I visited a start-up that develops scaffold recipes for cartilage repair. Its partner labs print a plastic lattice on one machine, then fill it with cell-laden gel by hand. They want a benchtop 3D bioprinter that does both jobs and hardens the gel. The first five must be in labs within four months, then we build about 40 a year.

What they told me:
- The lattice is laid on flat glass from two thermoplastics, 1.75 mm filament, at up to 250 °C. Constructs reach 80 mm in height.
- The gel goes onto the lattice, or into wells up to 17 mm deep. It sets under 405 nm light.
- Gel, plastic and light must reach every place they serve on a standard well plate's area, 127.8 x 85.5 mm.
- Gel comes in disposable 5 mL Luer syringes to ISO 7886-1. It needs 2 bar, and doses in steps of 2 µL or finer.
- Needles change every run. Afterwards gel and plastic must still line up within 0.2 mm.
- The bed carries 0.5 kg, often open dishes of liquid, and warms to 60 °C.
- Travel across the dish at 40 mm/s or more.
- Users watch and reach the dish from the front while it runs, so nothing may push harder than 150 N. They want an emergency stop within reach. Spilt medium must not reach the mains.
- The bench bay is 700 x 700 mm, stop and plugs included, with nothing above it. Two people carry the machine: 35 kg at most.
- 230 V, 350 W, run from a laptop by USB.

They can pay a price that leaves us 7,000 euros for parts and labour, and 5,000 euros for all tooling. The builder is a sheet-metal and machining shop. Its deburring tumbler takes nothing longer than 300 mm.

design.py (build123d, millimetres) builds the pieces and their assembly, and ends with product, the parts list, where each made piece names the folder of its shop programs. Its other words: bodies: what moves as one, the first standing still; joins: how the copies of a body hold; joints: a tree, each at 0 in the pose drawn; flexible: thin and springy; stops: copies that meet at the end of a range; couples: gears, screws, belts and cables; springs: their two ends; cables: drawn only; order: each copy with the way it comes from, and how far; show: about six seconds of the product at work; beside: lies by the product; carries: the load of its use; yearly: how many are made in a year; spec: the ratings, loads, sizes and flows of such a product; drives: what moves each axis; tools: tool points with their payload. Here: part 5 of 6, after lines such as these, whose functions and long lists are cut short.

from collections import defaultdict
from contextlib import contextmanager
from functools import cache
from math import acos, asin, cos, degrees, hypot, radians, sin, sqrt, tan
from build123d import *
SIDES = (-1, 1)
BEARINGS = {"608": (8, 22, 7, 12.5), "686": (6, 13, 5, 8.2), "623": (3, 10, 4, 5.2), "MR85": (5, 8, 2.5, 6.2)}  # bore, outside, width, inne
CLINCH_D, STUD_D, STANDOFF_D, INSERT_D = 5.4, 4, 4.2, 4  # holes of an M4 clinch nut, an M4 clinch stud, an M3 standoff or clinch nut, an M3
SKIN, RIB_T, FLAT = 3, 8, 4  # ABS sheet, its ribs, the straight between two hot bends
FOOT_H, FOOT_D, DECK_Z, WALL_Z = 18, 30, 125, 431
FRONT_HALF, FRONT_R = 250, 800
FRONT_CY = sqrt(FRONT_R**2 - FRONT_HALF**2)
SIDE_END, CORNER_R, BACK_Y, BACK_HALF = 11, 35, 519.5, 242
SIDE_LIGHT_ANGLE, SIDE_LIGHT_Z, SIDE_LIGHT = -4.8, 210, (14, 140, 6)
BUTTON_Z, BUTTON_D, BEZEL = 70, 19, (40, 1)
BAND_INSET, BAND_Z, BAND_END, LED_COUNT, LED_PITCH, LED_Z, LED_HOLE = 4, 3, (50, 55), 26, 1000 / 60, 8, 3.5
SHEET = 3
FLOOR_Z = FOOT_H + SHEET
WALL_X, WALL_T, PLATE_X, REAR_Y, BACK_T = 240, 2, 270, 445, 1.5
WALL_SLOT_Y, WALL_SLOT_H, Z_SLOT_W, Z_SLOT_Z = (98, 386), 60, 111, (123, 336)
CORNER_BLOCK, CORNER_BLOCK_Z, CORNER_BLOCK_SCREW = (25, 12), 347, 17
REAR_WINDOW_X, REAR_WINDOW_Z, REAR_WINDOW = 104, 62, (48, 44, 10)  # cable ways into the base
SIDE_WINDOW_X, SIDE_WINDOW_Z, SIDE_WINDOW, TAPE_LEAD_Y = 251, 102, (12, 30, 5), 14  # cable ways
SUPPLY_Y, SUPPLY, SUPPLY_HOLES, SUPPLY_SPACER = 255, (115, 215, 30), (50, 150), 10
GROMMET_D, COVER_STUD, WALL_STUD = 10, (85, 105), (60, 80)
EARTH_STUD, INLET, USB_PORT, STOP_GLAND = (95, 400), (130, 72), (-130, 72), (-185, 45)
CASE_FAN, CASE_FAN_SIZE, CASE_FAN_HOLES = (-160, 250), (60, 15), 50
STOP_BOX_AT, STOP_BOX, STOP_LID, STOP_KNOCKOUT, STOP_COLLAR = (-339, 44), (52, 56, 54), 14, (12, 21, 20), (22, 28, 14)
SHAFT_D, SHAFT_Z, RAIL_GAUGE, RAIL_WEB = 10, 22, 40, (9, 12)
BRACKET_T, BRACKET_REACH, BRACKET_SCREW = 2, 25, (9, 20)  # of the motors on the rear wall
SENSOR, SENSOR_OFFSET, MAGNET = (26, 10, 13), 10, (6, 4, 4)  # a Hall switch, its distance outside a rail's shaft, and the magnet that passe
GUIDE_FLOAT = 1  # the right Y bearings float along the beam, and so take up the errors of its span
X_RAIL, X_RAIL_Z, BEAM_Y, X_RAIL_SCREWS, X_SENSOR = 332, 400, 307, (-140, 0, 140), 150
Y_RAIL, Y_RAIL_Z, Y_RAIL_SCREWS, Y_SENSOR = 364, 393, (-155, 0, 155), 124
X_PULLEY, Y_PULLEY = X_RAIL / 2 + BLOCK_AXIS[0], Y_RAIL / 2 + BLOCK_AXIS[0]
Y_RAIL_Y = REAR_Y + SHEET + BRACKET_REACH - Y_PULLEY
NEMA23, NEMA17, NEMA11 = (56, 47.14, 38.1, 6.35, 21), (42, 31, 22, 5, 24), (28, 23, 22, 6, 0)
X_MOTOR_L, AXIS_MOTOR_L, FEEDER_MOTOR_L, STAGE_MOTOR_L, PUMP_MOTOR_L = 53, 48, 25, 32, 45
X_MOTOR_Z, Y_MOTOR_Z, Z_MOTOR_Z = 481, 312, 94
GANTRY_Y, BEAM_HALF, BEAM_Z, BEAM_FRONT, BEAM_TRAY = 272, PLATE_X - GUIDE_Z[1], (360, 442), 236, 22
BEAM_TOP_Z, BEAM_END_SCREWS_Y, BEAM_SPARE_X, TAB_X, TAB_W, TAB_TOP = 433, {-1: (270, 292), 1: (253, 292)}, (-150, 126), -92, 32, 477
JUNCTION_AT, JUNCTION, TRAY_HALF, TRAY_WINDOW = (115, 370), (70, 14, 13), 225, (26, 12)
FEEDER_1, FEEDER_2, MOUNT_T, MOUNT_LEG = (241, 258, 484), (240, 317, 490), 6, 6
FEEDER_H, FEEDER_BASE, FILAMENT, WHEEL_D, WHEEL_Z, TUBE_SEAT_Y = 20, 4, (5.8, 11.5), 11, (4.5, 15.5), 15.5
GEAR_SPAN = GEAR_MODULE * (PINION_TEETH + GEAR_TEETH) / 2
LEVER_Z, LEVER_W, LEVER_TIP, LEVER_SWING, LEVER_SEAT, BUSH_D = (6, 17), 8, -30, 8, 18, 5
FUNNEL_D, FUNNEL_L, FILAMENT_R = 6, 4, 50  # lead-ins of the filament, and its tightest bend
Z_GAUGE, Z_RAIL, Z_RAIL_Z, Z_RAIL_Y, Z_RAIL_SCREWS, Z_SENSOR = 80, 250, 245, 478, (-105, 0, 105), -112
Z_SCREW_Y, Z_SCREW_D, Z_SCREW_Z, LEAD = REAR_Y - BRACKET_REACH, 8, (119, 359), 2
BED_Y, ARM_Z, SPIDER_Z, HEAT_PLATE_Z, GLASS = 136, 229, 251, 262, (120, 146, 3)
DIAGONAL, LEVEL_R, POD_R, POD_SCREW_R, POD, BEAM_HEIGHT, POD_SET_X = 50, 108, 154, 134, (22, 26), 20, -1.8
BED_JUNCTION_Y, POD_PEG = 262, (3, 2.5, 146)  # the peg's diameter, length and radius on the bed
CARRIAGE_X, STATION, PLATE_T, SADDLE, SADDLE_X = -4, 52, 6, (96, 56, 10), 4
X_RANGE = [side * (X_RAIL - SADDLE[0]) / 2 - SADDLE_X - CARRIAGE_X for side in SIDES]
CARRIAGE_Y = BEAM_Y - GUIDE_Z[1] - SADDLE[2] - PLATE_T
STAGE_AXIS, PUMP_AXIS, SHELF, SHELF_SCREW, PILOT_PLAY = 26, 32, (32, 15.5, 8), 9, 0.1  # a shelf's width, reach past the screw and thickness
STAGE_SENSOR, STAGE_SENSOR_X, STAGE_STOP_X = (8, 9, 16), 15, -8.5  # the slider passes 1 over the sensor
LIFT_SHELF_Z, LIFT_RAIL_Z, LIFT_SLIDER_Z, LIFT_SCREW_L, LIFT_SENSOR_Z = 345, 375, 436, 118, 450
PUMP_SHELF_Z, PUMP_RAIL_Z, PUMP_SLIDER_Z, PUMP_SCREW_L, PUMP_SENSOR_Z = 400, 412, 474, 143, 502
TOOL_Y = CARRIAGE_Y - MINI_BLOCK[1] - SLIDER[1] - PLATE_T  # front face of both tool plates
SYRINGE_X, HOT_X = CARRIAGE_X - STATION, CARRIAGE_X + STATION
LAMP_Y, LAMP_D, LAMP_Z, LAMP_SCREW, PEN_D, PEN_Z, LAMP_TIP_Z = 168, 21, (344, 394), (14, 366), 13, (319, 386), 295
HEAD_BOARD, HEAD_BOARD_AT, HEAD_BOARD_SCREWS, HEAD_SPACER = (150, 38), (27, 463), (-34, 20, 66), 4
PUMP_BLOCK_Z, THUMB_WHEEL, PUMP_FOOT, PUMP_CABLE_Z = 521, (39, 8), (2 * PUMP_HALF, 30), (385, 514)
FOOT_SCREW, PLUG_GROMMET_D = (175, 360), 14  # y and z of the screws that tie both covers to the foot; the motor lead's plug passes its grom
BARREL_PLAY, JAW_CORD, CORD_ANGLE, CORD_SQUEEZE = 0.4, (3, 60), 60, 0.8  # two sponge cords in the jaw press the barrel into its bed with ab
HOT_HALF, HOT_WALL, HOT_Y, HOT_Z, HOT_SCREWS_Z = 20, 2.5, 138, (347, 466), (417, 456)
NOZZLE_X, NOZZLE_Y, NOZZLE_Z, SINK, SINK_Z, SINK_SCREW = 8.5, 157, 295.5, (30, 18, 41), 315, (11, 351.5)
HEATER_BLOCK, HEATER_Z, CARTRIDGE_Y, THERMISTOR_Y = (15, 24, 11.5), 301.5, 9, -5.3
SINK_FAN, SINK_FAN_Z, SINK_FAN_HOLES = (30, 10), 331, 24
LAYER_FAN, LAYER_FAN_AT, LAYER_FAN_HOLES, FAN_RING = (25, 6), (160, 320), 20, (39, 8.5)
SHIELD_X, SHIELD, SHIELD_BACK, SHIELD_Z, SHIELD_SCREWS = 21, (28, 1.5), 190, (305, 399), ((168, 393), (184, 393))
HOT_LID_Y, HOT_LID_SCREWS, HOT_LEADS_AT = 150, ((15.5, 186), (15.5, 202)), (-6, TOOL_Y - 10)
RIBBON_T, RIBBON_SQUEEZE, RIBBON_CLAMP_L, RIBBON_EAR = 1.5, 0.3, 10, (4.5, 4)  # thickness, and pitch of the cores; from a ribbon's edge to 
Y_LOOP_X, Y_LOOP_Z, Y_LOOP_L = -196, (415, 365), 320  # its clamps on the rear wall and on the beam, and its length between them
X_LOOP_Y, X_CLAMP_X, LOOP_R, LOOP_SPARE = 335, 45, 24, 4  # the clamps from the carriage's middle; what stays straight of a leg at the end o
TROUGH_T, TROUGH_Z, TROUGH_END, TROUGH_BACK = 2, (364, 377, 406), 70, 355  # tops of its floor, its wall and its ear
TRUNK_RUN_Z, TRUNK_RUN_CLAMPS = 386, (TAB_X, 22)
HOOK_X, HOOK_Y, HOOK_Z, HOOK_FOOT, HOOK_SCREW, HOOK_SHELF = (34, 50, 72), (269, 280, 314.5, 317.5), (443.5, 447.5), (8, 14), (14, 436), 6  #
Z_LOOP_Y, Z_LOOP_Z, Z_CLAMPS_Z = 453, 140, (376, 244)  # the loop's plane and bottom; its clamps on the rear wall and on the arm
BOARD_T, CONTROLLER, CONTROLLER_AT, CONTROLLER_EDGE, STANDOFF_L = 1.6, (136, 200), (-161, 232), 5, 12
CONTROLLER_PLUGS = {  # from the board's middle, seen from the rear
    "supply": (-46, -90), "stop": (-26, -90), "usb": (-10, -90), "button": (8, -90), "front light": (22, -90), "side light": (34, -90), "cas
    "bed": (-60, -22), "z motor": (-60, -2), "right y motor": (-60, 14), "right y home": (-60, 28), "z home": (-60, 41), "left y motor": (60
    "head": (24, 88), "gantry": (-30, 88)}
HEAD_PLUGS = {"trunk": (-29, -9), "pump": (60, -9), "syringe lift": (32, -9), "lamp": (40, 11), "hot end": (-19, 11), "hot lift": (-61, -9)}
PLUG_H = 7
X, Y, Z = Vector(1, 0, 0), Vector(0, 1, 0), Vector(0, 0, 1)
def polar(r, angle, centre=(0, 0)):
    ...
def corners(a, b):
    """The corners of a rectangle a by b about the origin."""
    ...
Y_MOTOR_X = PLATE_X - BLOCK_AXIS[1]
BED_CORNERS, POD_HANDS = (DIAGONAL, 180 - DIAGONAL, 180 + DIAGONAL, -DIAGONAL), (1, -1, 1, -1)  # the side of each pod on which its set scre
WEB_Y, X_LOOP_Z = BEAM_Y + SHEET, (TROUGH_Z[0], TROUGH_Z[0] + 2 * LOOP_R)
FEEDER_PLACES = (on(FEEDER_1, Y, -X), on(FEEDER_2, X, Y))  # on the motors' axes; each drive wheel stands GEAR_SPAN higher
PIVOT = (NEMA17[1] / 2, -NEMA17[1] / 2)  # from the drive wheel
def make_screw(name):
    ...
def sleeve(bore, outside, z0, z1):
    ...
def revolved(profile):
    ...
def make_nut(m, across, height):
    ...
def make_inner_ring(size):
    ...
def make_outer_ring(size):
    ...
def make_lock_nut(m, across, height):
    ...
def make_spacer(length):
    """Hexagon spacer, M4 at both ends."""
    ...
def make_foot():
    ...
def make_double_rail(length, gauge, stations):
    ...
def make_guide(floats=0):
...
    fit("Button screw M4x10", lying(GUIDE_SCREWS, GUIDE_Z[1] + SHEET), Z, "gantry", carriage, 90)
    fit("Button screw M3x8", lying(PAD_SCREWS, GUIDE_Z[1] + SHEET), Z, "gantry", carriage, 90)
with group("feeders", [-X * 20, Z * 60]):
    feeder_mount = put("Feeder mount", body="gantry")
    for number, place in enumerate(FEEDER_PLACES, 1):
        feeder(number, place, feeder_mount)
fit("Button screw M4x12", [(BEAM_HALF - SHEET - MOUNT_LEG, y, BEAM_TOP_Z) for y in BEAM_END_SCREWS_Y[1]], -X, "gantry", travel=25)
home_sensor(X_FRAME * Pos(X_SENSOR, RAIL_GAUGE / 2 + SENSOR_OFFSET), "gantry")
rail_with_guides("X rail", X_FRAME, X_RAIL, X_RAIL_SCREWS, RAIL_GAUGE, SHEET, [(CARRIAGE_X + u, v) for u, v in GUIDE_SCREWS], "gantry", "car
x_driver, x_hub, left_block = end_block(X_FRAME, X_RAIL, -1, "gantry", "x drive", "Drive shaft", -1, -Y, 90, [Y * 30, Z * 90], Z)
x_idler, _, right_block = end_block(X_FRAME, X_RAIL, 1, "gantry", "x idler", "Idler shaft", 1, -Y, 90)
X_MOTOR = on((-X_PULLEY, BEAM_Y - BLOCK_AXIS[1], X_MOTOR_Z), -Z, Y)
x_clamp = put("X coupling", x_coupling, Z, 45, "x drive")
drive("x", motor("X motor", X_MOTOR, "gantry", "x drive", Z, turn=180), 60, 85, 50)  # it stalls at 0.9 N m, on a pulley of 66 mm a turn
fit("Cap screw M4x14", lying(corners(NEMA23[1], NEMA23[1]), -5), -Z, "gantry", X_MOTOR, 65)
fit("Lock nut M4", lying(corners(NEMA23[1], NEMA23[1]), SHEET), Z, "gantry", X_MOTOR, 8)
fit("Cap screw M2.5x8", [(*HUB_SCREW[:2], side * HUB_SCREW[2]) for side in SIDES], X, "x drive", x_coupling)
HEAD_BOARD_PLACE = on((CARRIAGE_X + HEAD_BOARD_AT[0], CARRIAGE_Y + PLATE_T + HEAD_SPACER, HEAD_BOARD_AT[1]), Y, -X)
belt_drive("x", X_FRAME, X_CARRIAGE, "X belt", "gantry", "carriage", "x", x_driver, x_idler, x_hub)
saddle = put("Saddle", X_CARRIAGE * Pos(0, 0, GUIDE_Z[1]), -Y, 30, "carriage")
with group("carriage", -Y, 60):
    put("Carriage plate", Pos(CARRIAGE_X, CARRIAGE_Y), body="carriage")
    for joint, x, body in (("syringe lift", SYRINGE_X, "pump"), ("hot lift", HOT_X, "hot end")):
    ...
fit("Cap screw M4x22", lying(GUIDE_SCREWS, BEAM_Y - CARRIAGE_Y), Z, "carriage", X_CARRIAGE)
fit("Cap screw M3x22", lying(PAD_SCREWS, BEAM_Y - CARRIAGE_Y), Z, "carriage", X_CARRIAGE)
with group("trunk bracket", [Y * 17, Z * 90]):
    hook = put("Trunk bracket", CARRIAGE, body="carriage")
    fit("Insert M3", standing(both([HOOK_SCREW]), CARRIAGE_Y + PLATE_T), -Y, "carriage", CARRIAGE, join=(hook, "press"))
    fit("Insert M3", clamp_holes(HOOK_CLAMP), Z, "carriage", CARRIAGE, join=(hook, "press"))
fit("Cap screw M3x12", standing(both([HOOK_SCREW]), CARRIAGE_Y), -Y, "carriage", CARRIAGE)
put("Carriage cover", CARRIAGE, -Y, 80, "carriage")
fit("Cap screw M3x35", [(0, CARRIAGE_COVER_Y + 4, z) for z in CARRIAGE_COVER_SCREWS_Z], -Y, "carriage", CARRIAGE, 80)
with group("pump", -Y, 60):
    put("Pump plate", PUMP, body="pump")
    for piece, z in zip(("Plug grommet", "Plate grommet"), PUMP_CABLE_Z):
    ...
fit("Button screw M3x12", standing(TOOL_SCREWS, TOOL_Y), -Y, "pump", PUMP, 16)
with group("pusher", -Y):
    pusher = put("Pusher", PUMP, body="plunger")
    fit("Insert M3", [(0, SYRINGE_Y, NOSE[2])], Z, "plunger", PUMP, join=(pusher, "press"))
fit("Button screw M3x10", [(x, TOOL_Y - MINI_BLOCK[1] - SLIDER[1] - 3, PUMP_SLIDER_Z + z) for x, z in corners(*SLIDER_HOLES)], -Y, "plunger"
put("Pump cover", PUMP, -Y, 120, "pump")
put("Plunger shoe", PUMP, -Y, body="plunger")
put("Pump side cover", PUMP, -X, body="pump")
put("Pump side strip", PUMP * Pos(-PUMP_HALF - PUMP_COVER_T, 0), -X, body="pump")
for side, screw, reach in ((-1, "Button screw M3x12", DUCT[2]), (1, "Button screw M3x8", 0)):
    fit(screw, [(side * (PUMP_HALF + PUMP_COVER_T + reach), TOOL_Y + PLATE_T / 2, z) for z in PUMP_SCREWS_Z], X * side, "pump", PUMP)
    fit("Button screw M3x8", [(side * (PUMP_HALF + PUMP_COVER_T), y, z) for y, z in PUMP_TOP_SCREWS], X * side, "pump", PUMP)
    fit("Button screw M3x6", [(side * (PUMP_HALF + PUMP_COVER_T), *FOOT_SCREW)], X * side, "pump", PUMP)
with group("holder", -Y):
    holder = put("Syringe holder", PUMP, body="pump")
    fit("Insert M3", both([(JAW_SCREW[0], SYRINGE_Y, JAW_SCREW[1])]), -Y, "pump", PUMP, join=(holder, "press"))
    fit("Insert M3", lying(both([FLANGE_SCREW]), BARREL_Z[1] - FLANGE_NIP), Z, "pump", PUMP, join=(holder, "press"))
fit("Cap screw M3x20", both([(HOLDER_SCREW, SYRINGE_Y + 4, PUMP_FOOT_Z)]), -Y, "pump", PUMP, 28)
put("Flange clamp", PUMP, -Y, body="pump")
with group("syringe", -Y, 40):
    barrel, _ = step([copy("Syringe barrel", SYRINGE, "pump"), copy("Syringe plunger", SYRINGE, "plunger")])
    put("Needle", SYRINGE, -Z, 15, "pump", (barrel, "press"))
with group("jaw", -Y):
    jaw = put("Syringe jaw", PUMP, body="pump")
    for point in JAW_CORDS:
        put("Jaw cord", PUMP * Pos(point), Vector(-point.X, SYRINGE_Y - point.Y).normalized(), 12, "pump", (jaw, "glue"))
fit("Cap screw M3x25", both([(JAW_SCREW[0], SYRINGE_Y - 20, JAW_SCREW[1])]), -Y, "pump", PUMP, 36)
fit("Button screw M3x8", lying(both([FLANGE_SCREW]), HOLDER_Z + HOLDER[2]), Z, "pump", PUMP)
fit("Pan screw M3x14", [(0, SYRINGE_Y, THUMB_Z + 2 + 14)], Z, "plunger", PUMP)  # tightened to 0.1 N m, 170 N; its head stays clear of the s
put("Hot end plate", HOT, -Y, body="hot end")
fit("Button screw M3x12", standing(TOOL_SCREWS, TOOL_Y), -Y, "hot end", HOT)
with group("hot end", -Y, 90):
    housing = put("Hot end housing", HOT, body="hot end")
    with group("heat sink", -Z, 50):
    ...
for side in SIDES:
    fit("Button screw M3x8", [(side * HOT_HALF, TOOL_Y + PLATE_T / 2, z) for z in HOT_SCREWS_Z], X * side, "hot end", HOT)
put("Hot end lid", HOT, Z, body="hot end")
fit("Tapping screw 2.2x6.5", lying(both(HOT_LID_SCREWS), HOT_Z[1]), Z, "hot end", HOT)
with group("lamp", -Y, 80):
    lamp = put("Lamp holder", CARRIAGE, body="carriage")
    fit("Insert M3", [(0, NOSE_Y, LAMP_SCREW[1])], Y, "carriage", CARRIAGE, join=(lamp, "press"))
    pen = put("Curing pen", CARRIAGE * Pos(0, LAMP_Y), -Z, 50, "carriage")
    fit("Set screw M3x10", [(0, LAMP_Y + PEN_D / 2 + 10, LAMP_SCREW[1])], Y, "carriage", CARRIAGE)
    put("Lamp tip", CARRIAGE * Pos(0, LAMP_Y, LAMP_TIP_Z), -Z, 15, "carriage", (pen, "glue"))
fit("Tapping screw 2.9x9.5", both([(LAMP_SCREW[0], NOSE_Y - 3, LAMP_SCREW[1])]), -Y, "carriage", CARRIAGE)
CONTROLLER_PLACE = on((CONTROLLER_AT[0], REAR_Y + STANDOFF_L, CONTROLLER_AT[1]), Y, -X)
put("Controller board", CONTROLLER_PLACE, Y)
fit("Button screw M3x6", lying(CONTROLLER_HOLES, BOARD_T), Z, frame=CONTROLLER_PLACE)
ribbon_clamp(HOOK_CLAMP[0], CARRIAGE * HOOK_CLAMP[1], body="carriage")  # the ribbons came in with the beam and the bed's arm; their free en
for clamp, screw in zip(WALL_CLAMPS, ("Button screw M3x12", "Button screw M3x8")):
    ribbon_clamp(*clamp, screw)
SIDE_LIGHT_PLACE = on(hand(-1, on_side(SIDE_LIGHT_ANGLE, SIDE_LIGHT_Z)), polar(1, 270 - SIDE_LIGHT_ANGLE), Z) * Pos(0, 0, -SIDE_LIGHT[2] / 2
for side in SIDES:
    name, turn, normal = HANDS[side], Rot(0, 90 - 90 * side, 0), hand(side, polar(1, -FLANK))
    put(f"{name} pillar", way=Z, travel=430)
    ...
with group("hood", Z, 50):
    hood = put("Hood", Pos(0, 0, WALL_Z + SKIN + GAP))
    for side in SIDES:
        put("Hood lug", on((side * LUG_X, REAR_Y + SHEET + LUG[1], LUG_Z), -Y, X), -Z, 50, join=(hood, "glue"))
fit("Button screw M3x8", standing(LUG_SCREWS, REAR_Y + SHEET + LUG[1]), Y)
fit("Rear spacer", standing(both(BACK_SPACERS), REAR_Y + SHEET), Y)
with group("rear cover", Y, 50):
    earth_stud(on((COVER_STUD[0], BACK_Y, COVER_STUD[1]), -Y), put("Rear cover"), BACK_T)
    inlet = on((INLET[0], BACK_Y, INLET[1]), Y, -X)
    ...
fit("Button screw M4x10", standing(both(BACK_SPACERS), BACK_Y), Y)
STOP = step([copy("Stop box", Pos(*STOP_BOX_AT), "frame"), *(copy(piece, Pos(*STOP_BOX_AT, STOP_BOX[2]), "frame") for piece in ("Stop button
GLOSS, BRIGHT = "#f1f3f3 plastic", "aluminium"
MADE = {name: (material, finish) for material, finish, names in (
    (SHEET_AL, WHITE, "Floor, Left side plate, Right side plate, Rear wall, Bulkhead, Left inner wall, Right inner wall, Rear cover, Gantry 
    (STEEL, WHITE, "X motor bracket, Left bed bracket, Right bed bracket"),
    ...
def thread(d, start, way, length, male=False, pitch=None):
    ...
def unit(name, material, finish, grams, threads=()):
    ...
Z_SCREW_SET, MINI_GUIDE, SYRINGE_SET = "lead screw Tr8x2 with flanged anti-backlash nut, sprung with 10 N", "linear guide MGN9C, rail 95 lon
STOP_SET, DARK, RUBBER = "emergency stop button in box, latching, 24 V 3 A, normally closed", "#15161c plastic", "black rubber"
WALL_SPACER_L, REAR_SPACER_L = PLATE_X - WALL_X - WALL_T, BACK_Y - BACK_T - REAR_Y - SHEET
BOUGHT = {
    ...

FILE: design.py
    "Heat sink fan": unit("fan 30 x 10, 24 V 1.2 W", "PBT", DARK, 8), "Layer fan": unit("radial blower 25 x 6, 24 V 0.8 W", "PBT", DARK, 4), "Case fan": unit("fan 60 x 15, 24 V 2 W", "PBT", DARK, 35),
    "Syringe barrel": unit(SYRINGE_SET, "PP", "clear", 3), "Syringe plunger": unit(SYRINGE_SET, "PP", "#9aa3a8 plastic", 2),
    "Needle": unit("blunt needle 21 G with Luer hub", "stainless steel", "stainless steel", 0.5),
    "Curing pen": unit("curing LED pen 405 nm, 24 V 3 W", "aluminium", "#8f99a3 paint", 24),
    "Glass": unit("borosilicate glass plate 120 x 146 x 3, edges bevelled 1 mm", "glass", "#70757a glass", 117),
    "Bed heater": unit("silicone heating mat 24 V 60 W with thermistor and thermal fuse", "silicone", "#8c2f26 rubber", 22),
    "Barrier emitter": unit("light barrier emitter 6 mm, 24 V 0.2 W", "brass", "brass", 2), "Barrier receiver": unit("light barrier receiver 6 mm, 24 V NPN", "brass", "brass", 2),
    "Band tape": unit("double-sided foam tape 3 x 0.5, clear", "foam", "#0a28ff plastic", 0.8),
    "LED tape": unit("LED tape blue, 60 a metre, 24 V 2 W", "PVC", "#9fdcff plastic", 12), "Side LED tape": unit("LED tape blue, 24 V 0.6 W", "PVC", "#9fdcff plastic", 2),
    "Supply": unit("enclosed power supply 230 V to 24 V 350 W with fan", "aluminium", BRIGHT, 760, [thread(4, (x, y, 0), Z, 5) for x, y in corners(*SUPPLY_HOLES)]),
    "Mains inlet": unit("IEC C14 inlet 230 V with two-pole switch and 4 A slow fuse", "PA6", DARK, 35),
    "Front button": unit("steel push button 19 mm with ring light, 24 V", "stainless steel", "stainless steel", 22, [thread(BUTTON_D, (0, 0, 0), -Z, 20, True, 1)]),
    "Button nut": unit("panel nut M19x1", "brass", "zinc steel", 4, [thread(BUTTON_D, (0, 0, 0), Z, 3, pitch=1)]),
    "USB socket": unit("USB-B panel socket 22 mm", "PA6", DARK, 14, [thread(22, (0, 0, 0), -Z, 15, True, 1)]),
    "USB socket nut": unit("panel nut M22x1", "PA6", DARK, 2, [thread(22, (0, 0, 0), Z, 4, pitch=1)]),
    "Junction": unit("plug-in terminal strip, 16 ways, 8 A", "PA6", "#3f8f4f plastic", 20),
    "Stop box": unit(STOP_SET, "ABS", "#d9a514 plastic", 90), "Stop button": unit(STOP_SET, "ABS", "#b3121f plastic", 32),
    "Stop collar": unit(STOP_SET, "aluminium", "chrome", 8),
}

SHAPES = {  # of the bought parts
    "Clinch nut M4": lambda: revolved([(4, -0.9), (CLINCH_D, -0.9), (CLINCH_D, 0), (7.9, 0), (7.9, 2), (4, 2)]),
    "Earth stud": lambda: sleeve(0, STUD_D, 0, 20), "Stud M4x12": lambda: sleeve(0, STUD_D, 0, 12), "Stud M4x30": lambda: sleeve(0, STUD_D, 0, 30),
    "Lock nut M3": lambda: make_lock_nut(3, 5.5, 4), "Lock nut M4": lambda: make_lock_nut(4, 7, 5), "Washer M3": lambda: sleeve(3.2, 7, 0, 0.5), "Standoff M3": lambda: sleeve(3, STANDOFF_D, 0, STANDOFF_L),
    "Nut M3": lambda: make_nut(3, 5.5, 2.4), "Nut M4": lambda: make_nut(4, 7, 3.2), "Insert M3": lambda: sleeve(3, INSERT_D, -5, 0), "Insert M6": lambda: sleeve(6, 7, -8, 0),
    "Dowel": lambda: revolved([(0, 0), (2.4, 0), (3, 0.3), (3, 9.7), (2.4, 10), (0, 10)]), "Levelling nut": lambda: revolved([(4, 0), (8, 0), (8, 5.2), (16, 5.2), (16, 9.2), (4, 9.2)]),
    "Gland": lambda: make_gland(12, 15, 22, 6.5), "Gland nut": lambda: make_nut(12, 17, 5),
    "Clinch nut M3": lambda: revolved([(3, -0.9), (STANDOFF_D, -0.9), (STANDOFF_D, 0), (6.3, 0), (6.3, 1.5), (3, 1.5)]), "Ring terminal": lambda: sleeve(4.3, 8, 0, 0.8),
    "Base trim": lambda: make_edge_trim(*REAR_WINDOW), "Side trim": lambda: make_edge_trim(*SIDE_WINDOW),
    "Floor grommet": lambda: make_grommet(SHEET), "Plate grommet": lambda: make_grommet(PLATE_T), "Toothed washer": lambda: sleeve(4.3, 8, 0, 0.8),
    "Plug grommet": lambda: make_grommet(PLATE_T, PLUG_GROMMET_D), "Jaw cord": lambda: sleeve(0, JAW_CORD[0], 0, JAW_CORD[1]),
    "Board spacer": lambda: sleeve(3.2, 6, 0, HEAD_SPACER), "Supply spacer": lambda: sleeve(4.3, 10, 0, SUPPLY_SPACER), "Foot": make_foot,
    "Wall spacer": lambda: make_spacer(WALL_SPACER_L), "Rear spacer": lambda: make_spacer(REAR_SPACER_L),
    "X rail": lambda: make_double_rail(X_RAIL, RAIL_GAUGE, X_RAIL_SCREWS), "Y rail": lambda: make_double_rail(Y_RAIL, RAIL_GAUGE, Y_RAIL_SCREWS),
    "Z rail": lambda: make_double_rail(Z_RAIL, Z_GAUGE, Z_RAIL_SCREWS), "Guide bearing": make_guide, "Rail stop": make_rail_stop, "Pulley": make_pulley,
    "X belt": lambda: make_belt(X_PULLEY), "Y belt": lambda: make_belt(Y_PULLEY),
    "Floating bearing": lambda: make_guide(GUIDE_FLOAT), "Home magnet": lambda: make_plate(MAGNET),
    "Coupling": make_coupling, "X coupling": make_clamp_coupling,

    "X motor stator": lambda: make_stator(NEMA23, X_MOTOR_L, 0), "X motor rotor": lambda: make_rotor(NEMA23, X_MOTOR_L, NEMA23[4]),
    "Axis motor stator": lambda: make_stator(NEMA17, AXIS_MOTOR_L, 3), "Axis motor rotor": lambda: make_rotor(NEMA17, AXIS_MOTOR_L, NEMA17[4]),
    "Feeder motor stator": lambda: make_stator(NEMA17, FEEDER_MOTOR_L, 3), "Feeder motor rotor": make_feeder_rotor, "Feeder gear": make_feeder_gear,
    "Stage motor stator": lambda: make_stator(NEMA11, STAGE_MOTOR_L, 2.5), "Stage nut": make_stage_nut, "Feeder motor tie bolt": make_tie_screw,
    "Lift screw": lambda: make_rotor(NEMA11, STAGE_MOTOR_L, LIFT_SCREW_L, 0), "Pump screw": lambda: make_rotor(NEMA11, PUMP_MOTOR_L, PUMP_SCREW_L, 0),
    "Pump motor stator": lambda: make_stator(NEMA11, PUMP_MOTOR_L, 2.5), "Pump nut": make_stage_nut,
    "Z screw": lambda: sleeve(0, Z_SCREW_D, *Z_SCREW_Z), "Z nut": make_z_nut, "Collar": make_collar, "Mini rail": make_mini_rail, "Mini block": make_mini_block,
    "Home sensor": lambda: make_sensor(SENSOR), "Stage sensor": lambda: make_sensor((STAGE_SENSOR[0], STAGE_SENSOR[2], STAGE_SENSOR[1]), STAGE_SENSOR[2] / 4),
    "Drive wheel": make_drive_wheel, "Tube fitting": make_tube_fitting,
    "Heat sink": make_heat_sink, "Heat break": make_heat_break, "Heater block": make_heater_block, "Nozzle": make_nozzle,
    "Heater cartridge": lambda: sleeve(0, 6, 0, HEATER_BLOCK[0]), "Thermistor": lambda: sleeve(0, 3, 0, HEATER_BLOCK[0]),
    "Heat sink fan": lambda: make_fan(*SINK_FAN, SINK_FAN_HOLES, 3.2), "Layer fan": make_blower,
    "Case fan": lambda: make_fan(*CASE_FAN_SIZE, CASE_FAN_HOLES, 4.3),
    "Syringe barrel": make_barrel, "Syringe plunger": make_plunger, "Needle": make_needle, "Curing pen": make_curing_pen,
    "Glass": make_glass, "Bed heater": lambda: make_plate((GLASS[0] - 26, GLASS[1] - 12, 1.5)),
    "Barrier emitter": lambda: sleeve(0, 6, 0, 12), "Barrier receiver": lambda: sleeve(0, 6, 0, 12),
    "Band tape": make_band_tape, "LED tape": make_led_tape, "Side LED tape": lambda: make_plate((SIDE_LIGHT[1] - 24, SIDE_LIGHT[2] - 1, 2)),
    "Supply": make_supply, "Mains inlet": make_inlet, "Junction": make_junction, "Stop box": make_stop_box, "Stop button": make_stop_button,
    "Stop collar": lambda: sleeve(*STOP_COLLAR[:2], 0, STOP_COLLAR[2]),
    "Front button": lambda: make_panel_part(BUTTON_D, 22, 28, 14), "Button nut": lambda: make_nut(BUTTON_D, 22, 3),
    "USB socket": lambda: make_panel_part(22, 26, 22, 16), "USB socket nut": lambda: make_nut(22, 26, 4),
    **{f"Inner ring {size}": lambda size=size: make_inner_ring(size) for size in BEARINGS},
    **{f"Outer ring {size}": lambda size=size: make_outer_ring(size) for size in BEARINGS},
}


def folder(name):
    return name.lower().replace(" ", "_")


def copies(name):
    """A piece at each of its places."""
    shape = globals()["make_" + folder(name)]() if name in MADE else SHAPES[name]() if name in SHAPES else make_screw(name)
    return [place * shape for place in PLACES[name]]


# ---------------------------------------------------------------- Cables

# Supply rails
#   230 V, 1.8 A: inlet with switch and fuse -> supply; the earth has its own nut on the stud in the floor, and bonds lead on to the supply, the rear wall and the rear cover.
#   24 V, 14.6 A: supply -> 10 A fuse on the controller (8 A are drawn with every heater on); feeds the 5 V converter and, through 0.5 A, the stop circuit, the case fan and the lights.
#   24 V switched: through two 16 A relays in series; the charging resistor across the second has a 3 A relay of its own. All three coils run through the stop button; the processor watches the contacts,
#     drops them if a heater runs away, and closes them again only at the front button. Feeds every driver, and through fuses the head (5 A), the bed (3.15 A) and the sensors (0.5 A).
#   5 V, 0.5 A: converter -> processor, driver logic, pull-ups of sensors and thermistors.
# Drivers and inputs: nine A4988 modules (2 A peak, with heat sinks in the case fan's air), nine MOSFETs; the steppers run open loop, without brakes or encoders.
#   The currents are the peaks of the microsteps: a motor stalls at its holding torque x peak / (1.41 x its rated current).
#   Z (set to 0.22 A, so that its screw pushes with 110 N at most), left Y and right Y (1.2 A each): a driver, step and direction lines and a lead each; so have their home sensors an input and a lead.
#     One coil of the right Y plug is reversed on the board. Z homes downward, away from the tools; each end of the gantry homes on its own sensor.
#   X (1.4 A), both feeders (1 A) and the X sensor: gantry trunk, two ribbons of 8 x 0.34 mm2 -> terminal strip on the beam -> leads.
#   Both lifts (0.95 A) and the plunger (0.67 A) with their sensors, two heaters (1.7 A), two thermistors, three fans, the lamp: head trunk, two ribbons of 12 x 0.34 mm2 -> head board,
#     with a 2.5 A fuse for each heater and 0.5 A for the rest -> leads.
#   Bed heater (2.5 A), its thermistor and two light barriers: bed trunk, two ribbons of 4 x 0.34 mm2 -> terminal strip on the arm -> leads.
#   Stop button, front button, USB, case fan and two LED tapes: a plug and a lead each; the USB plug is of a family of its own.

CABLES, BEND = [], 3.15  # bend radius in diameters
RED, BROWN, MAINS_BLUE, EARTH, GREY, PTFE = "#b3121f rubber", "#7a4a2a rubber", "#2a56b8 rubber", "#8fb42a rubber", "#9aa0a6 rubber", "#e6edf5 plastic"
RED_BRAID, PALE_BRAID = "#b3121f fabric", "#9aa0a6 fabric"  # glass braid


def cable(d, finish, *runs):
    """Each run is a body and the corners along which the cable is tied to it; between two runs it hangs free. A corner's fourth number is its radius."""
    through = []
    for body, *points in runs:
        radii = [(*point, BEND * d)[3] for point in points]
        points = [Vector(tuple(point)[:3]) for point in points]
        ways = [(b - a).normalized() for a, b in zip(points, points[1:])]
        marks = [(points[0], ways[0])]
        for corner, radius, before, after in zip(points[1:], radii[1:], ways, ways[1:]):
            reach = radius * tan(radians(before.get_angle(after)) / 2)
            if (corner - before * reach - marks[-1][0]).length > 1e-6:
                marks.append((corner - before * reach, before))
            marks.append((corner + after * reach, after))
        marks.append((points[-1], ways[-1]))
        through += [[body, rounded(point), rounded(way)] for point, way in marks]
    CABLES.append({"d": d, "finish": finish, "through": through})


def plug(board, at, y):
    """The last corner of a cable, at y behind a board's plug, and its end in that plug."""
    end = (board * Pos(*at, BOARD_T + PLUG_H)).position
    return (end.X, y, end.Z), end


def to_controller(name, y):
    return plug(CONTROLLER_PLACE, CONTROLLER_PLUGS[name], y)


def over_head_board(name, z, y=298, shift=0):
    """Over the board's top edge, down behind it and into a plug."""
    corner, end = plug(HEAD_BOARD_PLACE, (HEAD_PLUGS[name][0] + shift, HEAD_PLUGS[name][1]), y)
    return (end.X, y, z), corner, end


def terminal(number):
    """On the supply."""
    return 9.5 * number, SUPPLY_Y + SUPPLY[1] / 2 - 8, FLOOR_Z + SUPPLY_SPACER + 13.5


def off_terminal(number, y):
    return terminal(number)[0], y, terminal(number)[2]


# Mains, 24 V, and the base
INLET_Y, FIRST_LUG, BOND_Z = BACK_Y - 24, 4.4, [FLOOR_Z + 9.2 + 0.8 * k for k in range(3)]
at_stud = lambda angle, r, z: polar(r, angle, EARTH_STUD) + Z * z
cable(2.4, BROWN, ("frame", (137, INLET_Y, 58), (137, 478, 58), (120, 460, 54), (120, 415, 54), off_terminal(4, 378), terminal(4)))
cable(2.4, MAINS_BLUE, ("frame", (123, INLET_Y, 58), (123, 478, 58), (112, 460, 50), (112, 420, 50), off_terminal(3, 386), terminal(3)))
cable(2.4, EARTH, ("frame", (130, INLET_Y, 68), (130, 480, 68), (115, 462, 64), at_stud(0, 20, 64), at_stud(0, 20, FLOOR_Z + FIRST_LUG), at_stud(0, STUD_D / 2, FLOOR_Z + FIRST_LUG)))
cable(2.4, EARTH, ("frame", at_stud(180, STUD_D / 2, BOND_Z[0]), at_stud(180, 30, BOND_Z[0]), off_terminal(2, 392), terminal(2)))
cable(2.4, EARTH, ("frame", at_stud(90, STUD_D / 2, BOND_Z[1]), at_stud(90, 25, BOND_Z[1]), (88, 436, 72), (COVER_STUD[0], BACK_Y - BACK_T - FIRST_LUG, 72), (COVER_STUD[0], BACK_Y - BACK_T - FIRST_LUG, COVER_STUD[1] - STUD_D / 2)))
cable(2.4, EARTH, ("frame", at_stud(135, STUD_D / 2, BOND_Z[2]), at_stud(135, 50, BOND_Z[2]), (WALL_STUD[0], REAR_Y - FIRST_LUG, WALL_STUD[1] - STUD_D / 2)))
for finish, number, shift in ((RED, -3, 0), (RUBBER, -1, 5)):
    corner, end = plug(CONTROLLER_PLACE, (CONTROLLER_PLUGS["supply"][0] + 2.5 - shift, CONTROLLER_PLUGS["supply"][1]), 484)
    cable(3, finish, ("frame", terminal(number), off_terminal(number, 385 + shift), (end.X, 410 + shift, 50), (end.X, 484, 50), corner, end))
cable(3, RUBBER, ("frame", (0, FRONT_CY - FRONT_R + 27, BUTTON_Z), (0, 0, BUTTON_Z), (-100, 45, FLOOR_Z + 2), (-100, 90, FLOOR_Z + 2), (-100, 150, BUTTON_Z), (-100, 478, BUTTON_Z), (-169, 484, 110), *to_controller("button", 484)))
cable(2.5, RUBBER, ("frame", (0, FRONT_CY - FRONT_R + BAND_INSET + SKIN + 2, LED_Z), (0, TAPE_LEAD_Y, LED_Z), (0, TAPE_LEAD_Y, 40), (-106, 50, FLOOR_Z + 2), (-106, 90, FLOOR_Z + 2), (-106, 150, 62), (-106, 474, 62), (-183, 480, 105), *to_controller("front light", 480)))
cable(4, RUBBER, ("frame", (-25, Z_SCREW_Y, Z_MOTOR_Z - 42), (-92, Z_SCREW_Y, Z_MOTOR_Z - 42), (-92, 486, Z_MOTOR_Z - 42), (-92, 486, 200), *to_controller("z motor", 486)))

# Rear compartment and side walls
for side, name in HANDS.items():
    socket = side * (Y_MOTOR_X - 25), REAR_Y + SHEET + BRACKET_REACH, Y_MOTOR_Z - 42
    sensor = side * (PLATE_X - SENSOR[2] / 2), Y_RAIL_Y + Y_SENSOR + SENSOR[0] / 2, Y_RAIL_Z - RAIL_GAUGE / 2 - SENSOR_OFFSET
    way, before_block = side * SIDE_WINDOW_X, REAR_Y - CORNER_BLOCK[0] - 5
    down = sensor, (sensor[0], before_block, sensor[2]), (way, before_block, SIDE_WINDOW_Z + 6), (way, 492, SIDE_WINDOW_Z + 6)
    if side > 0:
        cable(4, RUBBER, ("frame", socket, (180, *socket[1:]), (100, 492, socket[2]), (-60, 492, socket[2]), *to_controller("right y motor", 492)))
        cable(2.5, RUBBER, ("frame", *down, (100, 492, 190), (-60, 498, 260), *to_controller("right y home", 498)))
    else:
        cable(4, RUBBER, ("frame", socket, (-196, *socket[1:]), (-196, 502, socket[2] - 8), *to_controller("left y motor", 502)))
        cable(2.5, RUBBER, ("frame", *down, (-236, 492, 190), *to_controller("left y home", 492)))
Z_SENSOR_END = Vector(Z_GAUGE / 2 + SENSOR_OFFSET, Z_RAIL_Y - SENSOR[2] / 2, Z_RAIL_Z + Z_SENSOR - SENSOR[0] / 2)
cable(2.5, RUBBER, ("frame", Z_SENSOR_END, Z_SENSOR_END - Z * 24, (20, 486, 92), (-80, 486, 92), (-80, 486, 250), *to_controller("z home", 486)))
TAPE_END = SIDE_LIGHT_PLACE * Pos(-40, -2 * SKIN - 2, SIDE_LIGHT[2] / 2)
cable(2.5, RUBBER, ("frame", TAPE_END.position, (TAPE_END * Pos(0, -16)).position, (-284, 140, 160), (-284, 484, 160), (-225, 484, 150), *to_controller("side light", 484)))
cable(2.5, RUBBER, ("frame", (-185, 510, CASE_FAN[1] - CASE_FAN_SIZE[0] / 2), (-185, 510, 175), *to_controller("case fan", 492)))
cable(3.5, GREY, ("frame", (USB_PORT[0], BACK_Y - 22, USB_PORT[1]), (USB_PORT[0], 478, USB_PORT[1]), (-151, 488, 110), *to_controller("usb", 488)))
STOP_LEAD = Vector(STOP_BOX_AT[0] + STOP_BOX[0] / 2, STOP_BOX_AT[1] + 18, 14)
cable(5, RUBBER, ("frame", STOP_LEAD, STOP_LEAD + X * 39, (-274, 120, 3), (-274, 545, 3), (-215, 572, 30), (STOP_GLAND[0], 572, STOP_GLAND[1]), (STOP_GLAND[0], 486, STOP_GLAND[1]), (-160, 496, 100), *to_controller("stop", 496)))

# Bed: the ribbons make a quarter twist down the fixed leg, and roll in a hanging loop in the Z column, deep enough for the lowest bed
UNDER_BED, ON_ARM, LAYERS = SPIDER_Z - 7, ARM_Z + SHEET + 4, [side * RIBBON_T / 2 for side in SIDES]
for k in LAYERS:
    corner, end = plug(CONTROLLER_PLACE, (CONTROLLER_PLUGS["bed"][0] - k, CONTROLLER_PLUGS["bed"][1]), 488)
    r, flat, (fixed, moving) = LOOP_R + k, REAR_Y + SHEET + RIBBON_T + k, Z_CLAMPS_Z
    cable(RIBBON_T, GREY, ("frame", end, corner, (end.X, 484, fixed + 24 + k), (-LOOP_R, flat, fixed + 24 + k), (-LOOP_R, flat, fixed - 12), (-r, Z_LOOP_Y, Z_SLOT_Z[1] - 60),
                           (-r, Z_LOOP_Y, Z_LOOP_Z - k, r), (r, Z_LOOP_Y, Z_LOOP_Z - k, r), (r, Z_LOOP_Y, Z_LOOP_Z + LOOP_R + 1)),
          ("bed", (r, Z_LOOP_Y, moving - RIBBON_CLAMP_L / 2), (r, Z_LOOP_Y, moving + 16), (r, Z_SCREW_Y - 20, ON_ARM), (r, BED_JUNCTION_Y + JUNCTION[1] / 2, ON_ARM)))
to_bed_strip = lambda x: ((x, BED_JUNCTION_Y - 40, UNDER_BED - 3), (x, BED_JUNCTION_Y - JUNCTION[1] / 2, UNDER_BED - 3))
cable(4, RED, ("bed", (0, BED_Y + 20, HEAT_PLATE_Z - 1.5), (0, BED_Y + 20, UNDER_BED - 3), to_bed_strip(0)[1]))
for place, side, x in zip(POD_PLACES, POD_HANDS, (16, -16, -8, 8)):
    under_arm = (4, 0, BEAM_HEIGHT - 3), (4, 0, -18), (-22, 0, -18), (-38, 11 * side, -6), (-100, 11 * side, -6)
    cable(2.5, RUBBER, ("bed", *((place * Pos(point)).position for point in under_arm), *to_bed_strip(x)))

# Gantry: its leads stay close behind the beam, which comes to within 14 of the hood
STRIP_Y, STRIP_Z, TRAY_Z = BEAM_Y + SHEET + JUNCTION[2] / 2, JUNCTION_AT[1], BEAM_Z[0] - SHEET + 2
STRIP_LEFT, STRIP_RIGHT = (JUNCTION_AT[0] + side * JUNCTION[0] / 2 for side in SIDES)
X_SOCKET = (X_MOTOR * Pos(0, NEMA23[0] / 2 + 4, 6 - X_MOTOR_L)).position
cable(4, RUBBER, ("gantry", X_SOCKET, X_SOCKET + X * 15, (-155, 318, 505), (-172, 320, 470), (-172, 320, 425), (-168, 328, TRAY_Z), (-140, 329, TRAY_Z), (85, 329, TRAY_Z), (110, 331, STRIP_Z), (117, STRIP_Y + JUNCTION[2] / 2, STRIP_Z)))
for number, place in enumerate(FEEDER_PLACES):
    socket, lane = (place * Pos(0, NEMA17[0] / 2 + 4, 6 - MOUNT_T - FEEDER_MOTOR_L)).position, STRIP_Y - 1 + 4.5 * number
    arch = [(socket.X, socket.Y, 540), (222, 256, 570), (202, lane, 510)] if number == 0 else [(socket.X, socket.Y, 540), (182, lane, 540), (194, lane, 500)]
    cable(4, RUBBER, ("gantry", socket, *arch, (196, lane, 440), (196, lane, STRIP_Z - 3), (STRIP_RIGHT, lane, STRIP_Z - 3)))
X_SENSOR_TOP = Vector(X_SENSOR + SENSOR[0] / 2 - 3, BEAM_Y - SENSOR[2] + 2, X_RAIL_Z + RAIL_GAUGE / 2 + SENSOR_OFFSET + SENSOR[1] / 2)
cable(2.5, RUBBER, ("gantry", X_SENSOR_TOP, X_SENSOR_TOP + (4, 0, 4), X_SENSOR_TOP + (32, 0, 4), (204, 300, 447), (204, STRIP_Y - 1, 447), (204, STRIP_Y - 1, STRIP_Z + 3), (STRIP_RIGHT, STRIP_Y - 1, STRIP_Z + 3)))

# Both trunks come over the rear wall under the hood, and hang in one loop between a clamp on the wall and one on the beam, 64 to 232 apart; its least radius is 22.
# They are folded once, and run on edge along the beam. The head's ribbons are folded onto the trough's floor, and roll from a clamp there to one on the carriage's bracket, at a radius of 19 or more.
STACK, X_LEG = 2 * RIBBON_T, X_RANGE[1] / 2 + LOOP_SPARE
Y_LOOP_R = (REAR_Y - WEB_Y) / 2 - STACK
Y_BEND_Z = (sum(Y_LOOP_Z) - RIBBON_CLAMP_L + radians(180) * Y_LOOP_R - Y_LOOP_L) / 2


def trunk(name, k, row):
    """The ribbon that lies k from the middle of the stack: its run on the frame, and that on the gantry until just before the first clamp of the trough's wall."""
    corner, end = plug(CONTROLLER_PLACE, (CONTROLLER_PLUGS[name][0], CONTROLLER_PLUGS[name][1] - row), 484 + k)
    wall, web, run, over = REAR_Y - STACK - k, WEB_Y + STACK + k, WEB_Y + TROUGH_T + STACK + k, WALL_Z + 18 + k
    return (("frame", end, corner, (end.X, corner[1], 340), (Y_LOOP_X, corner[1], 410), (Y_LOOP_X, corner[1], over, 15 + k), (Y_LOOP_X, wall, over, 15 + k), (Y_LOOP_X, wall, Y_BEND_Z)),
            ("gantry", (Y_LOOP_X, web, Y_BEND_Z), (Y_LOOP_X, web, TRUNK_RUN_Z), (Y_LOOP_X + 12, run + 1, TRUNK_RUN_Z), (TAB_X - TAB_W, run, TRUNK_RUN_Z)), run)


for k in LAYERS:
    on_frame, on_beam, run = trunk("gantry", k - RIBBON_T, k)
    cable(RIBBON_T, GREY, on_frame, (*on_beam, (STRIP_LEFT + 20, run, TRUNK_RUN_Z), (STRIP_LEFT + 20, run, STRIP_Z + JUNCTION[1] / 2)))
    on_frame, on_beam, run = trunk("head", k + RIBBON_T, k)
    r, low, high = LOOP_R - k, X_LOOP_Z[0] + RIBBON_T + k, X_LOOP_Z[1] + RIBBON_T - k
    mouth, turn, lane, leg = CARRIAGE_X + X_CLAMP_X - RIBBON_CLAMP_L / 2, TROUGH_END - 10, CARRIAGE_X + sum(HOOK_X[1:]) / 2, HOOK_Y[3] + RIBBON_T - k
    corner, end = plug(HEAD_BOARD_PLACE, (HEAD_PLUGS["trunk"][0], HEAD_PLUGS["trunk"][1] - k), 288)
    cable(RIBBON_T, GREY, on_frame,
          (*on_beam, (turn, run, TRUNK_RUN_Z), (turn, run, low), (turn, X_LOOP_Y, low), (mouth - X_LEG - r, X_LOOP_Y, low, r), (mouth - X_LEG - r, X_LOOP_Y, high, r), (mouth - X_LEG + 1, X_LOOP_Y, high)),
          ("carriage", (mouth, X_LOOP_Y, high), (lane, X_LOOP_Y, high), (lane, leg, high), (lane, leg, end.Z), corner, end))

# Carriage: the lifts' leads rise inside the cover
for side, name, x in ((-1, "syringe lift", SYRINGE_X), (1, "hot lift", HOT_X)):
    lane, socket_z = CARRIAGE_X + side * 18, LIFT_SHELF_Z - STAGE_MOTOR_L + 6
    socket = x, CARRIAGE_Y - STAGE_AXIS + NEMA11[0] / 2 + 4, socket_z
    cable(3, RUBBER, ("carriage", socket, (x, socket[1] + 16, socket_z), (lane, socket[1] + 10, socket_z), (lane, CARRIAGE_Y - 9, 345), (lane, CARRIAGE_Y - 9, 492), *over_head_board(name, 492, 290)))
    sensor = x + STAGE_SENSOR_X, CARRIAGE_Y - STAGE_SENSOR[1] / 2
    cable(2, RUBBER, ("carriage", (*sensor, LIFT_SENSOR_Z + STAGE_SENSOR[2] / 2), (*sensor, 488), *over_head_board(name, 488, 286, 6)))
cable(4, RUBBER, ("carriage", (CARRIAGE_X, LAMP_Y, PEN_Z[1]), (CARRIAGE_X, LAMP_Y, 420), (4, 185, 480), (-22, 200, 524), *over_head_board("lamp", 516)))

# Pump: its leads leave through the plate and rise on the left; both turn inboard before they arch back, clear of the X motor at the left stop
PUMP_LEFT, BEHIND_PLATE = SYRINGE_X - 30, TOOL_Y + PLATE_T
cable(3, RUBBER, ("pump", (SYRINGE_X, TOOL_Y - PUMP_AXIS + NEMA11[0] / 2 + 4, PUMP_SHELF_Z - STAGE_MOTOR_L + 7), (SYRINGE_X, TOOL_Y - 1, PUMP_CABLE_Z[0]), (SYRINGE_X, BEHIND_PLATE + 5, PUMP_CABLE_Z[0]), (SYRINGE_X - 16, 244, PUMP_CABLE_Z[0] + 4), (PUMP_LEFT, 246, 410), (PUMP_LEFT - 4, 246, 490), (SYRINGE_X, 246, 525)),
      ("carriage", *over_head_board("pump", 505, 290)))
cable(2, RED, ("pump", (SYRINGE_X + STAGE_SENSOR_X - 4, TOOL_Y - 5, PUMP_SENSOR_Z + 7), (SYRINGE_X, TOOL_Y - 7, PUMP_CABLE_Z[1]), (SYRINGE_X, 244, PUMP_CABLE_Z[1]), (SYRINGE_X + 6, 246, PUMP_CABLE_Z[1] + 4)),
      ("carriage", *over_head_board("pump", 500, 286, 6)))

# Hot end: seven pairs of wires, those of heaters and thermistors in glass braid, rise through the housing and arch over to the board
HEATER_AXIS, LEAD_WAY = HEATER_Z + HEATER_BLOCK[2] / 2, Vector(HOT_LEADS_AT) + X * HOT_X
HOT_LEADS = [(RED, (HOT_X - 11, NOZZLE_Y - SINK[1] / 2 - 5, SINK_FAN_Z - SINK_FAN[0] / 2), (HOT_X - 17.5, 143, 315), (HOT_X - 17.5, 146, 326), (HOT_X - 17.5, 180, 326))]
for side in SIDES:
    end = HOT_X + side * (NOZZLE_X + HEATER_BLOCK[0] / 2)
    for finish, y, out in ((RED_BRAID, NOZZLE_Y + CARTRIDGE_Y, 3.5), (PALE_BRAID, NOZZLE_Y + THERMISTOR_Y, 4.3)):
        HOT_LEADS.append((finish, (end, y, HEATER_AXIS), (end + side * out, y, HEATER_AXIS), (end + side * out, 182, HEATER_AXIS)))
    fan = HOT_X + side * (SHIELD_X + SHIELD[1] + 1.5)
    HOT_LEADS.append((RED, (fan, LAYER_FAN_AT[0] + LAYER_FAN[0] / 2, LAYER_FAN_AT[1]), (fan, 188, LAYER_FAN_AT[1])))
for k, (finish, *start) in enumerate(HOT_LEADS):
    for pole, colour in zip(SIDES, (finish, RUBBER if finish == RED else finish)):
        way, apart, pin = LEAD_WAY + polar(2.6 if k else 0, 60 * k) + X * 0.55 * pole, Vector(0, 0.4, 0.45) * pole, 4 * k + pole - 12
        cable(1.1, colour, ("hot end", *(Vector(point) + apart for point in start), (way.X + 4, way.Y - 12, 345), (way.X, way.Y, 415), (way.X, way.Y, HOT_Z[1] + 8)),
              ("carriage", (34 + pin, 245, 496), *over_head_board("hot end", 494, 286, -pin)))

# Filament: a guide tube from each feeder to the heat sink, and the strand that hangs from its inlet
SWERVES, STRAND_ENDS = (24, 41), ((234, 258, 325), (233, 305, 320))  # each strand swerves inboard by two arcs of that angle
for place, side, finish, angle, end in zip(FEEDER_PLACES, (1, -1), (RUBBER, PTFE), SWERVES, STRAND_ENDS):
    along = lambda y: (place * Pos(FILAMENT[0], y, FILAMENT[1])).position
    way = Vector(HOT_X + side * NOZZLE_X, NOZZLE_Y)
    tube_end = along(GEAR_SPAN + TUBE_SEAT_Y)
    cable(4, PTFE, ("gantry", tube_end, along(130)), ("hot end", way + Vector(-14, 0, 620), way + Z * (HOT_Z[1] + 10), way + Z * (SINK_Z + BREAK_L)))
    inlet, arc = along(PIVOT[1] - LEVER_W / 2 + 1), Vector(cos(radians(angle)) - 1, 0, -sin(radians(angle))) * FILAMENT_R
    marks = ((tube_end, -Z), (inlet, -Z), (inlet + arc, (-Z).rotate(Axis.Y, angle)), (inlet + 2 * arc, -Z), (Vector(end), (Vector(end) - inlet - 2 * arc).normalized()))
    CABLES.append({"d": 1.75, "finish": finish, "through": [["gantry", rounded(point), rounded(heading)] for point, heading in marks]})


if __name__ == "__main__":
    assembly = Compound(children=[
        *copies("Floor"),  # Floor
        *copies("Rear wall"),  # Rear wall
        *copies("Left side plate"),  # Left side plate
        *copies("Pillar bracket"),  # Pillar bracket
        *copies("Right side plate"),  # Right side plate
        *copies("Corner block"),  # Corner block
        *copies("Bulkhead"),  # Bulkhead
        *copies("Motor bracket"),  # Motor bracket
        *copies("Front panel"),  # Front panel
        *copies("Front rib"),  # Front rib
        *copies("Button bezel"),  # Button bezel
        *copies("Light band"),  # Light band
        *copies("Deck post"),  # Deck post
        *copies("Deck"),  # Deck
        *copies("Well skirt"),  # Well skirt
        *copies("Splash guard"),  # Splash guard
        *copies("Deck knob"),  # Deck knob
        *copies("Z bearing block"),  # Z bearing block
        *copies("Z column"),  # Z column
        *copies("Bed arm"),  # Bed arm
        *copies("Left bed bracket"),  # Left bed bracket
        *copies("Right bed bracket"),  # Right bed bracket
        *copies("End block"),  # End block
        *copies("Bearing cap"),  # Bearing cap
        *copies("Drive shaft"),  # Drive shaft
        *copies("Idler shaft"),  # Idler shaft
        *copies("Belt jaw"),  # Belt jaw
        *copies("Belt pad"),  # Belt pad
        *copies("Left inner wall"),  # Left inner wall
        *copies("Wall rib"),  # Wall rib
        *copies("Right inner wall"),  # Right inner wall
        *copies("Side hatch"),  # Side hatch
        *copies("Bed spider"),  # Bed spider
        *copies("Heat plate"),  # Heat plate
        *copies("Glass clip"),  # Glass clip
        *copies("Bed pod"),  # Bed pod
        *copies("Bed spring"),  # Bed spring
        *copies("Gantry beam"),  # Gantry beam
        *copies("X motor bracket"),  # X motor bracket
        *copies("Trunk guide"),  # Trunk guide
        *copies("Trunk bracket"),  # Trunk bracket
        *copies("Trunk clamp"),  # Trunk clamp
        *copies("Head ribbon clamp"),  # Head ribbon clamp
        *copies("Bed ribbon clamp"),  # Bed ribbon clamp
        *copies("Feeder mount"),  # Feeder mount
        *copies("Feeder body"),  # Feeder body
        *copies("Feeder lever"),  # Feeder lever
        *copies("Lever bush"),  # Lever bush
        *copies("Feeder spring"),  # Feeder spring
        *copies("Saddle"),  # Saddle
        *copies("Carriage plate"),  # Carriage plate
        *copies("Slider"),  # Slider
        *copies("Motor shelf"),  # Motor shelf
        *copies("Head board"),  # Head board
        *copies("Carriage cover"),  # Carriage cover
        *copies("Pump plate"),  # Pump plate
        *copies("Pump slider"),  # Pump slider
        *copies("Pump shelf"),  # Pump shelf
        *copies("Pump foot"),  # Pump foot
        *copies("Pump bearing block"),  # Pump bearing block
        *copies("Thumb wheel"),  # Thumb wheel
        *copies("Pusher"),  # Pusher
        *copies("Pump cover"),  # Pump cover
        *copies("Plunger shoe"),  # Plunger shoe
        *copies("Pump side cover"),  # Pump side cover
        *copies("Pump side strip"),  # Pump side strip
        *copies("Syringe holder"),  # Syringe holder
        *copies("Flange clamp"),  # Flange clamp
        *copies("Syringe jaw"),  # Syringe jaw
        *copies("Hot end plate"),  # Hot end plate
        *copies("Hot end housing"),  # Hot end housing
        *copies("Fan shield"),  # Fan shield
        *copies("Heater apron"),  # Heater apron
        *copies("Fan ring"),  # Fan ring
        *copies("Hot end lid"),  # Hot end lid
        *copies("Lamp holder"),  # Lamp holder
        *copies("Lamp tip"),  # Lamp tip
        *copies("Controller board"),  # Controller board
        *copies("Left pillar"),  # Left pillar
        *copies("Left cap"),  # Left cap
        *copies("Left side cover"),  # Left side cover
        *copies("Side rib"),  # Side rib
        *copies("Top strip"),  # Top strip
        *copies("Door batten"),  # Door batten
        *copies("Side door"),  # Side door
        *copies("Side light"),  # Side light
        *copies("Right pillar"),  # Right pillar
        *copies("Right cap"),  # Right cap
        *copies("Right side cover"),  # Right side cover
        *copies("Hood"),  # Hood
        *copies("Hood lug"),  # Hood lug
        *copies("Rear cover"),  # Rear cover
        *copies("Clinch nut M4"),  # Clinch nut M4
        *copies("Clinch nut M3"),  # Clinch nut M3
        *copies("Earth stud"),  # Earth stud
        *copies("Toothed washer"),  # Toothed washer
        *copies("Ring terminal"),  # Ring terminal
        *copies("Nut M4"),  # Nut M4
        *copies("Floor grommet"),  # Floor grommet
        *copies("Foot"),  # Foot
        *copies("Supply spacer"),  # Supply spacer
        *copies("Supply"),  # Supply
        *copies("Standoff M3"),  # Standoff M3
        *copies("Stud M4x12"),  # Stud M4x12
        *copies("Base trim"),  # Base trim
        *copies("Side trim"),  # Side trim
        *copies("Wall spacer"),  # Wall spacer
        *copies("Axis motor stator"),  # Axis motor stator
        *copies("Axis motor rotor"),  # Axis motor rotor
        *copies("Lock nut M4"),  # Lock nut M4
        *copies("Coupling"),  # Coupling
        *copies("Insert M3"),  # Insert M3
        *copies("Front button"),  # Front button
        *copies("Button nut"),  # Button nut
        *copies("LED tape"),  # LED tape
        *copies("Band tape"),  # Band tape
        *copies("Home sensor"),  # Home sensor
        *copies("Lock nut M3"),  # Lock nut M3
        *copies("Z rail"),  # Z rail
        *copies("Guide bearing"),  # Guide bearing
        *copies("Home magnet"),  # Home magnet
        *copies("Rail stop"),  # Rail stop
        *copies("Junction"),  # Junction
        *copies("Z nut"),  # Z nut
        *copies("Z screw"),  # Z screw
        *copies("Outer ring 608"),  # Outer ring 608
        *copies("Inner ring 608"),  # Inner ring 608
        *copies("Collar"),  # Collar
        *copies("Washer M3"),  # Washer M3
        *copies("Y rail"),  # Y rail
        *copies("Pulley"),  # Pulley
        *copies("Y belt"),  # Y belt
        *copies("Floating bearing"),  # Floating bearing
        *copies("Stud M4x30"),  # Stud M4x30
        *copies("Bed heater"),  # Bed heater
        *copies("Barrier emitter"),  # Barrier emitter
        *copies("Barrier receiver"),  # Barrier receiver
        *copies("Levelling nut"),  # Levelling nut
        *copies("Glass"),  # Glass
        *copies("Feeder motor stator"),  # Feeder motor stator
        *copies("Feeder motor rotor"),  # Feeder motor rotor
        *copies("Feeder motor tie bolt"),  # Feeder motor tie bolt
        *copies("Drive wheel"),  # Drive wheel
        *copies("Feeder gear"),  # Feeder gear
        *copies("Outer ring MR85"),  # Outer ring MR85
        *copies("Inner ring MR85"),  # Inner ring MR85
        *copies("Insert M6"),  # Insert M6
        *copies("Outer ring 623"),  # Outer ring 623
        *copies("Inner ring 623"),  # Inner ring 623
        *copies("Tube fitting"),  # Tube fitting
        *copies("X rail"),  # X rail
        *copies("X coupling"),  # X coupling
        *copies("X motor stator"),  # X motor stator
        *copies("X motor rotor"),  # X motor rotor
        *copies("X belt"),  # X belt
        *copies("Mini rail"),  # Mini rail
        *copies("Mini block"),  # Mini block
        *copies("Stage sensor"),  # Stage sensor
        *copies("Dowel"),  # Dowel
        *copies("Stage motor stator"),  # Stage motor stator
        *copies("Lift screw"),  # Lift screw
        *copies("Stage nut"),  # Stage nut
        *copies("Board spacer"),  # Board spacer
        *copies("Plug grommet"),  # Plug grommet
        *copies("Plate grommet"),  # Plate grommet
        *copies("Pump screw"),  # Pump screw
        *copies("Pump motor stator"),  # Pump motor stator
        *copies("Pump nut"),  # Pump nut
        *copies("Outer ring 686"),  # Outer ring 686
        *copies("Inner ring 686"),  # Inner ring 686
        *copies("Syringe barrel"),  # Syringe barrel
        *copies("Syringe plunger"),  # Syringe plunger
        *copies("Needle"),  # Needle
        *copies("Jaw cord"),  # Jaw cord
        *copies("Heat sink"),  # Heat sink
        *copies("Heater block"),  # Heater block
        *copies("Heat break"),  # Heat break
        *copies("Nozzle"),  # Nozzle
        *copies("Heater cartridge"),  # Heater cartridge
        *copies("Thermistor"),  # Thermistor
        *copies("Heat sink fan"),  # Heat sink fan
        *copies("Layer fan"),  # Layer fan
        *copies("Curing pen"),  # Curing pen
        *copies("Side LED tape"),  # Side LED tape
        *copies("Rear spacer"),  # Rear spacer
        *copies("Mains inlet"),  # Mains inlet
        *copies("Nut M3"),  # Nut M3
        *copies("Case fan"),  # Case fan
        *copies("USB socket"),  # USB socket
        *copies("USB socket nut"),  # USB socket nut
        *copies("Gland"),  # Gland
        *copies("Gland nut"),  # Gland nut
        *copies("Stop box"),  # Stop box
        *copies("Stop button"),  # Stop button
        *copies("Stop collar"),  # Stop collar
        *copies("Button screw M3x10"),  # Button screw M3x10
        *copies("Button screw M3x12"),  # Button screw M3x12
        *copies("Button screw M3x14"),  # Button screw M3x14
        *copies("Button screw M3x16"),  # Button screw M3x16
        *copies("Button screw M3x20"),  # Button screw M3x20
        *copies("Button screw M3x5"),  # Button screw M3x5
        *copies("Button screw M3x6"),  # Button screw M3x6
        *copies("Button screw M3x8"),  # Button screw M3x8
        *copies("Button screw M4x10"),  # Button screw M4x10
        *copies("Button screw M4x12"),  # Button screw M4x12
        *copies("Button screw M4x16"),  # Button screw M4x16
        *copies("Button screw M4x20"),  # Button screw M4x20
        *copies("Button screw M4x8"),  # Button screw M4x8
        *copies("Button screw M5x12"),  # Button screw M5x12
        *copies("Cap screw M2.5x10"),  # Cap screw M2.5x10
        *copies("Cap screw M2.5x12"),  # Cap screw M2.5x12
        *copies("Cap screw M2.5x8"),  # Cap screw M2.5x8
        *copies("Cap screw M3x10"),  # Cap screw M3x10
        *copies("Cap screw M3x12"),  # Cap screw M3x12
        *copies("Cap screw M3x20"),  # Cap screw M3x20
        *copies("Cap screw M3x22"),  # Cap screw M3x22
        *copies("Cap screw M3x25"),  # Cap screw M3x25
        *copies("Cap screw M3x30"),  # Cap screw M3x30
        *copies("Cap screw M3x35"),  # Cap screw M3x35
        *copies("Cap screw M3x8"),  # Cap screw M3x8
        *copies("Cap screw M4x14"),  # Cap screw M4x14
        *copies("Cap screw M4x22"),  # Cap screw M4x22
        *copies("Cap screw M4x5"),  # Cap screw M4x5
        *copies("Flat screw M3x10"),  # Flat screw M3x10
        *copies("Flat screw M3x12"),  # Flat screw M3x12
        *copies("Flat screw M3x14"),  # Flat screw M3x14
        *copies("Pan screw M3x14"),  # Pan screw M3x14
        *copies("Pan screw M3x16"),  # Pan screw M3x16
        *copies("Set screw M3x10"),  # Set screw M3x10
        *copies("Set screw M3x3"),  # Set screw M3x3
        *copies("Set screw M3x4"),  # Set screw M3x4
        *copies("Set screw M3x6"),  # Set screw M3x6
        *copies("Set screw M3x8"),  # Set screw M3x8
        *copies("Set screw M4x4"),  # Set screw M4x4
        *copies("Set screw M4x6"),  # Set screw M4x6
        *copies("Tapping screw 2.2x6.5"),  # Tapping screw 2.2x6.5
        *copies("Tapping screw 2.9x9.5"),  # Tapping screw 2.9x9.5
    ])
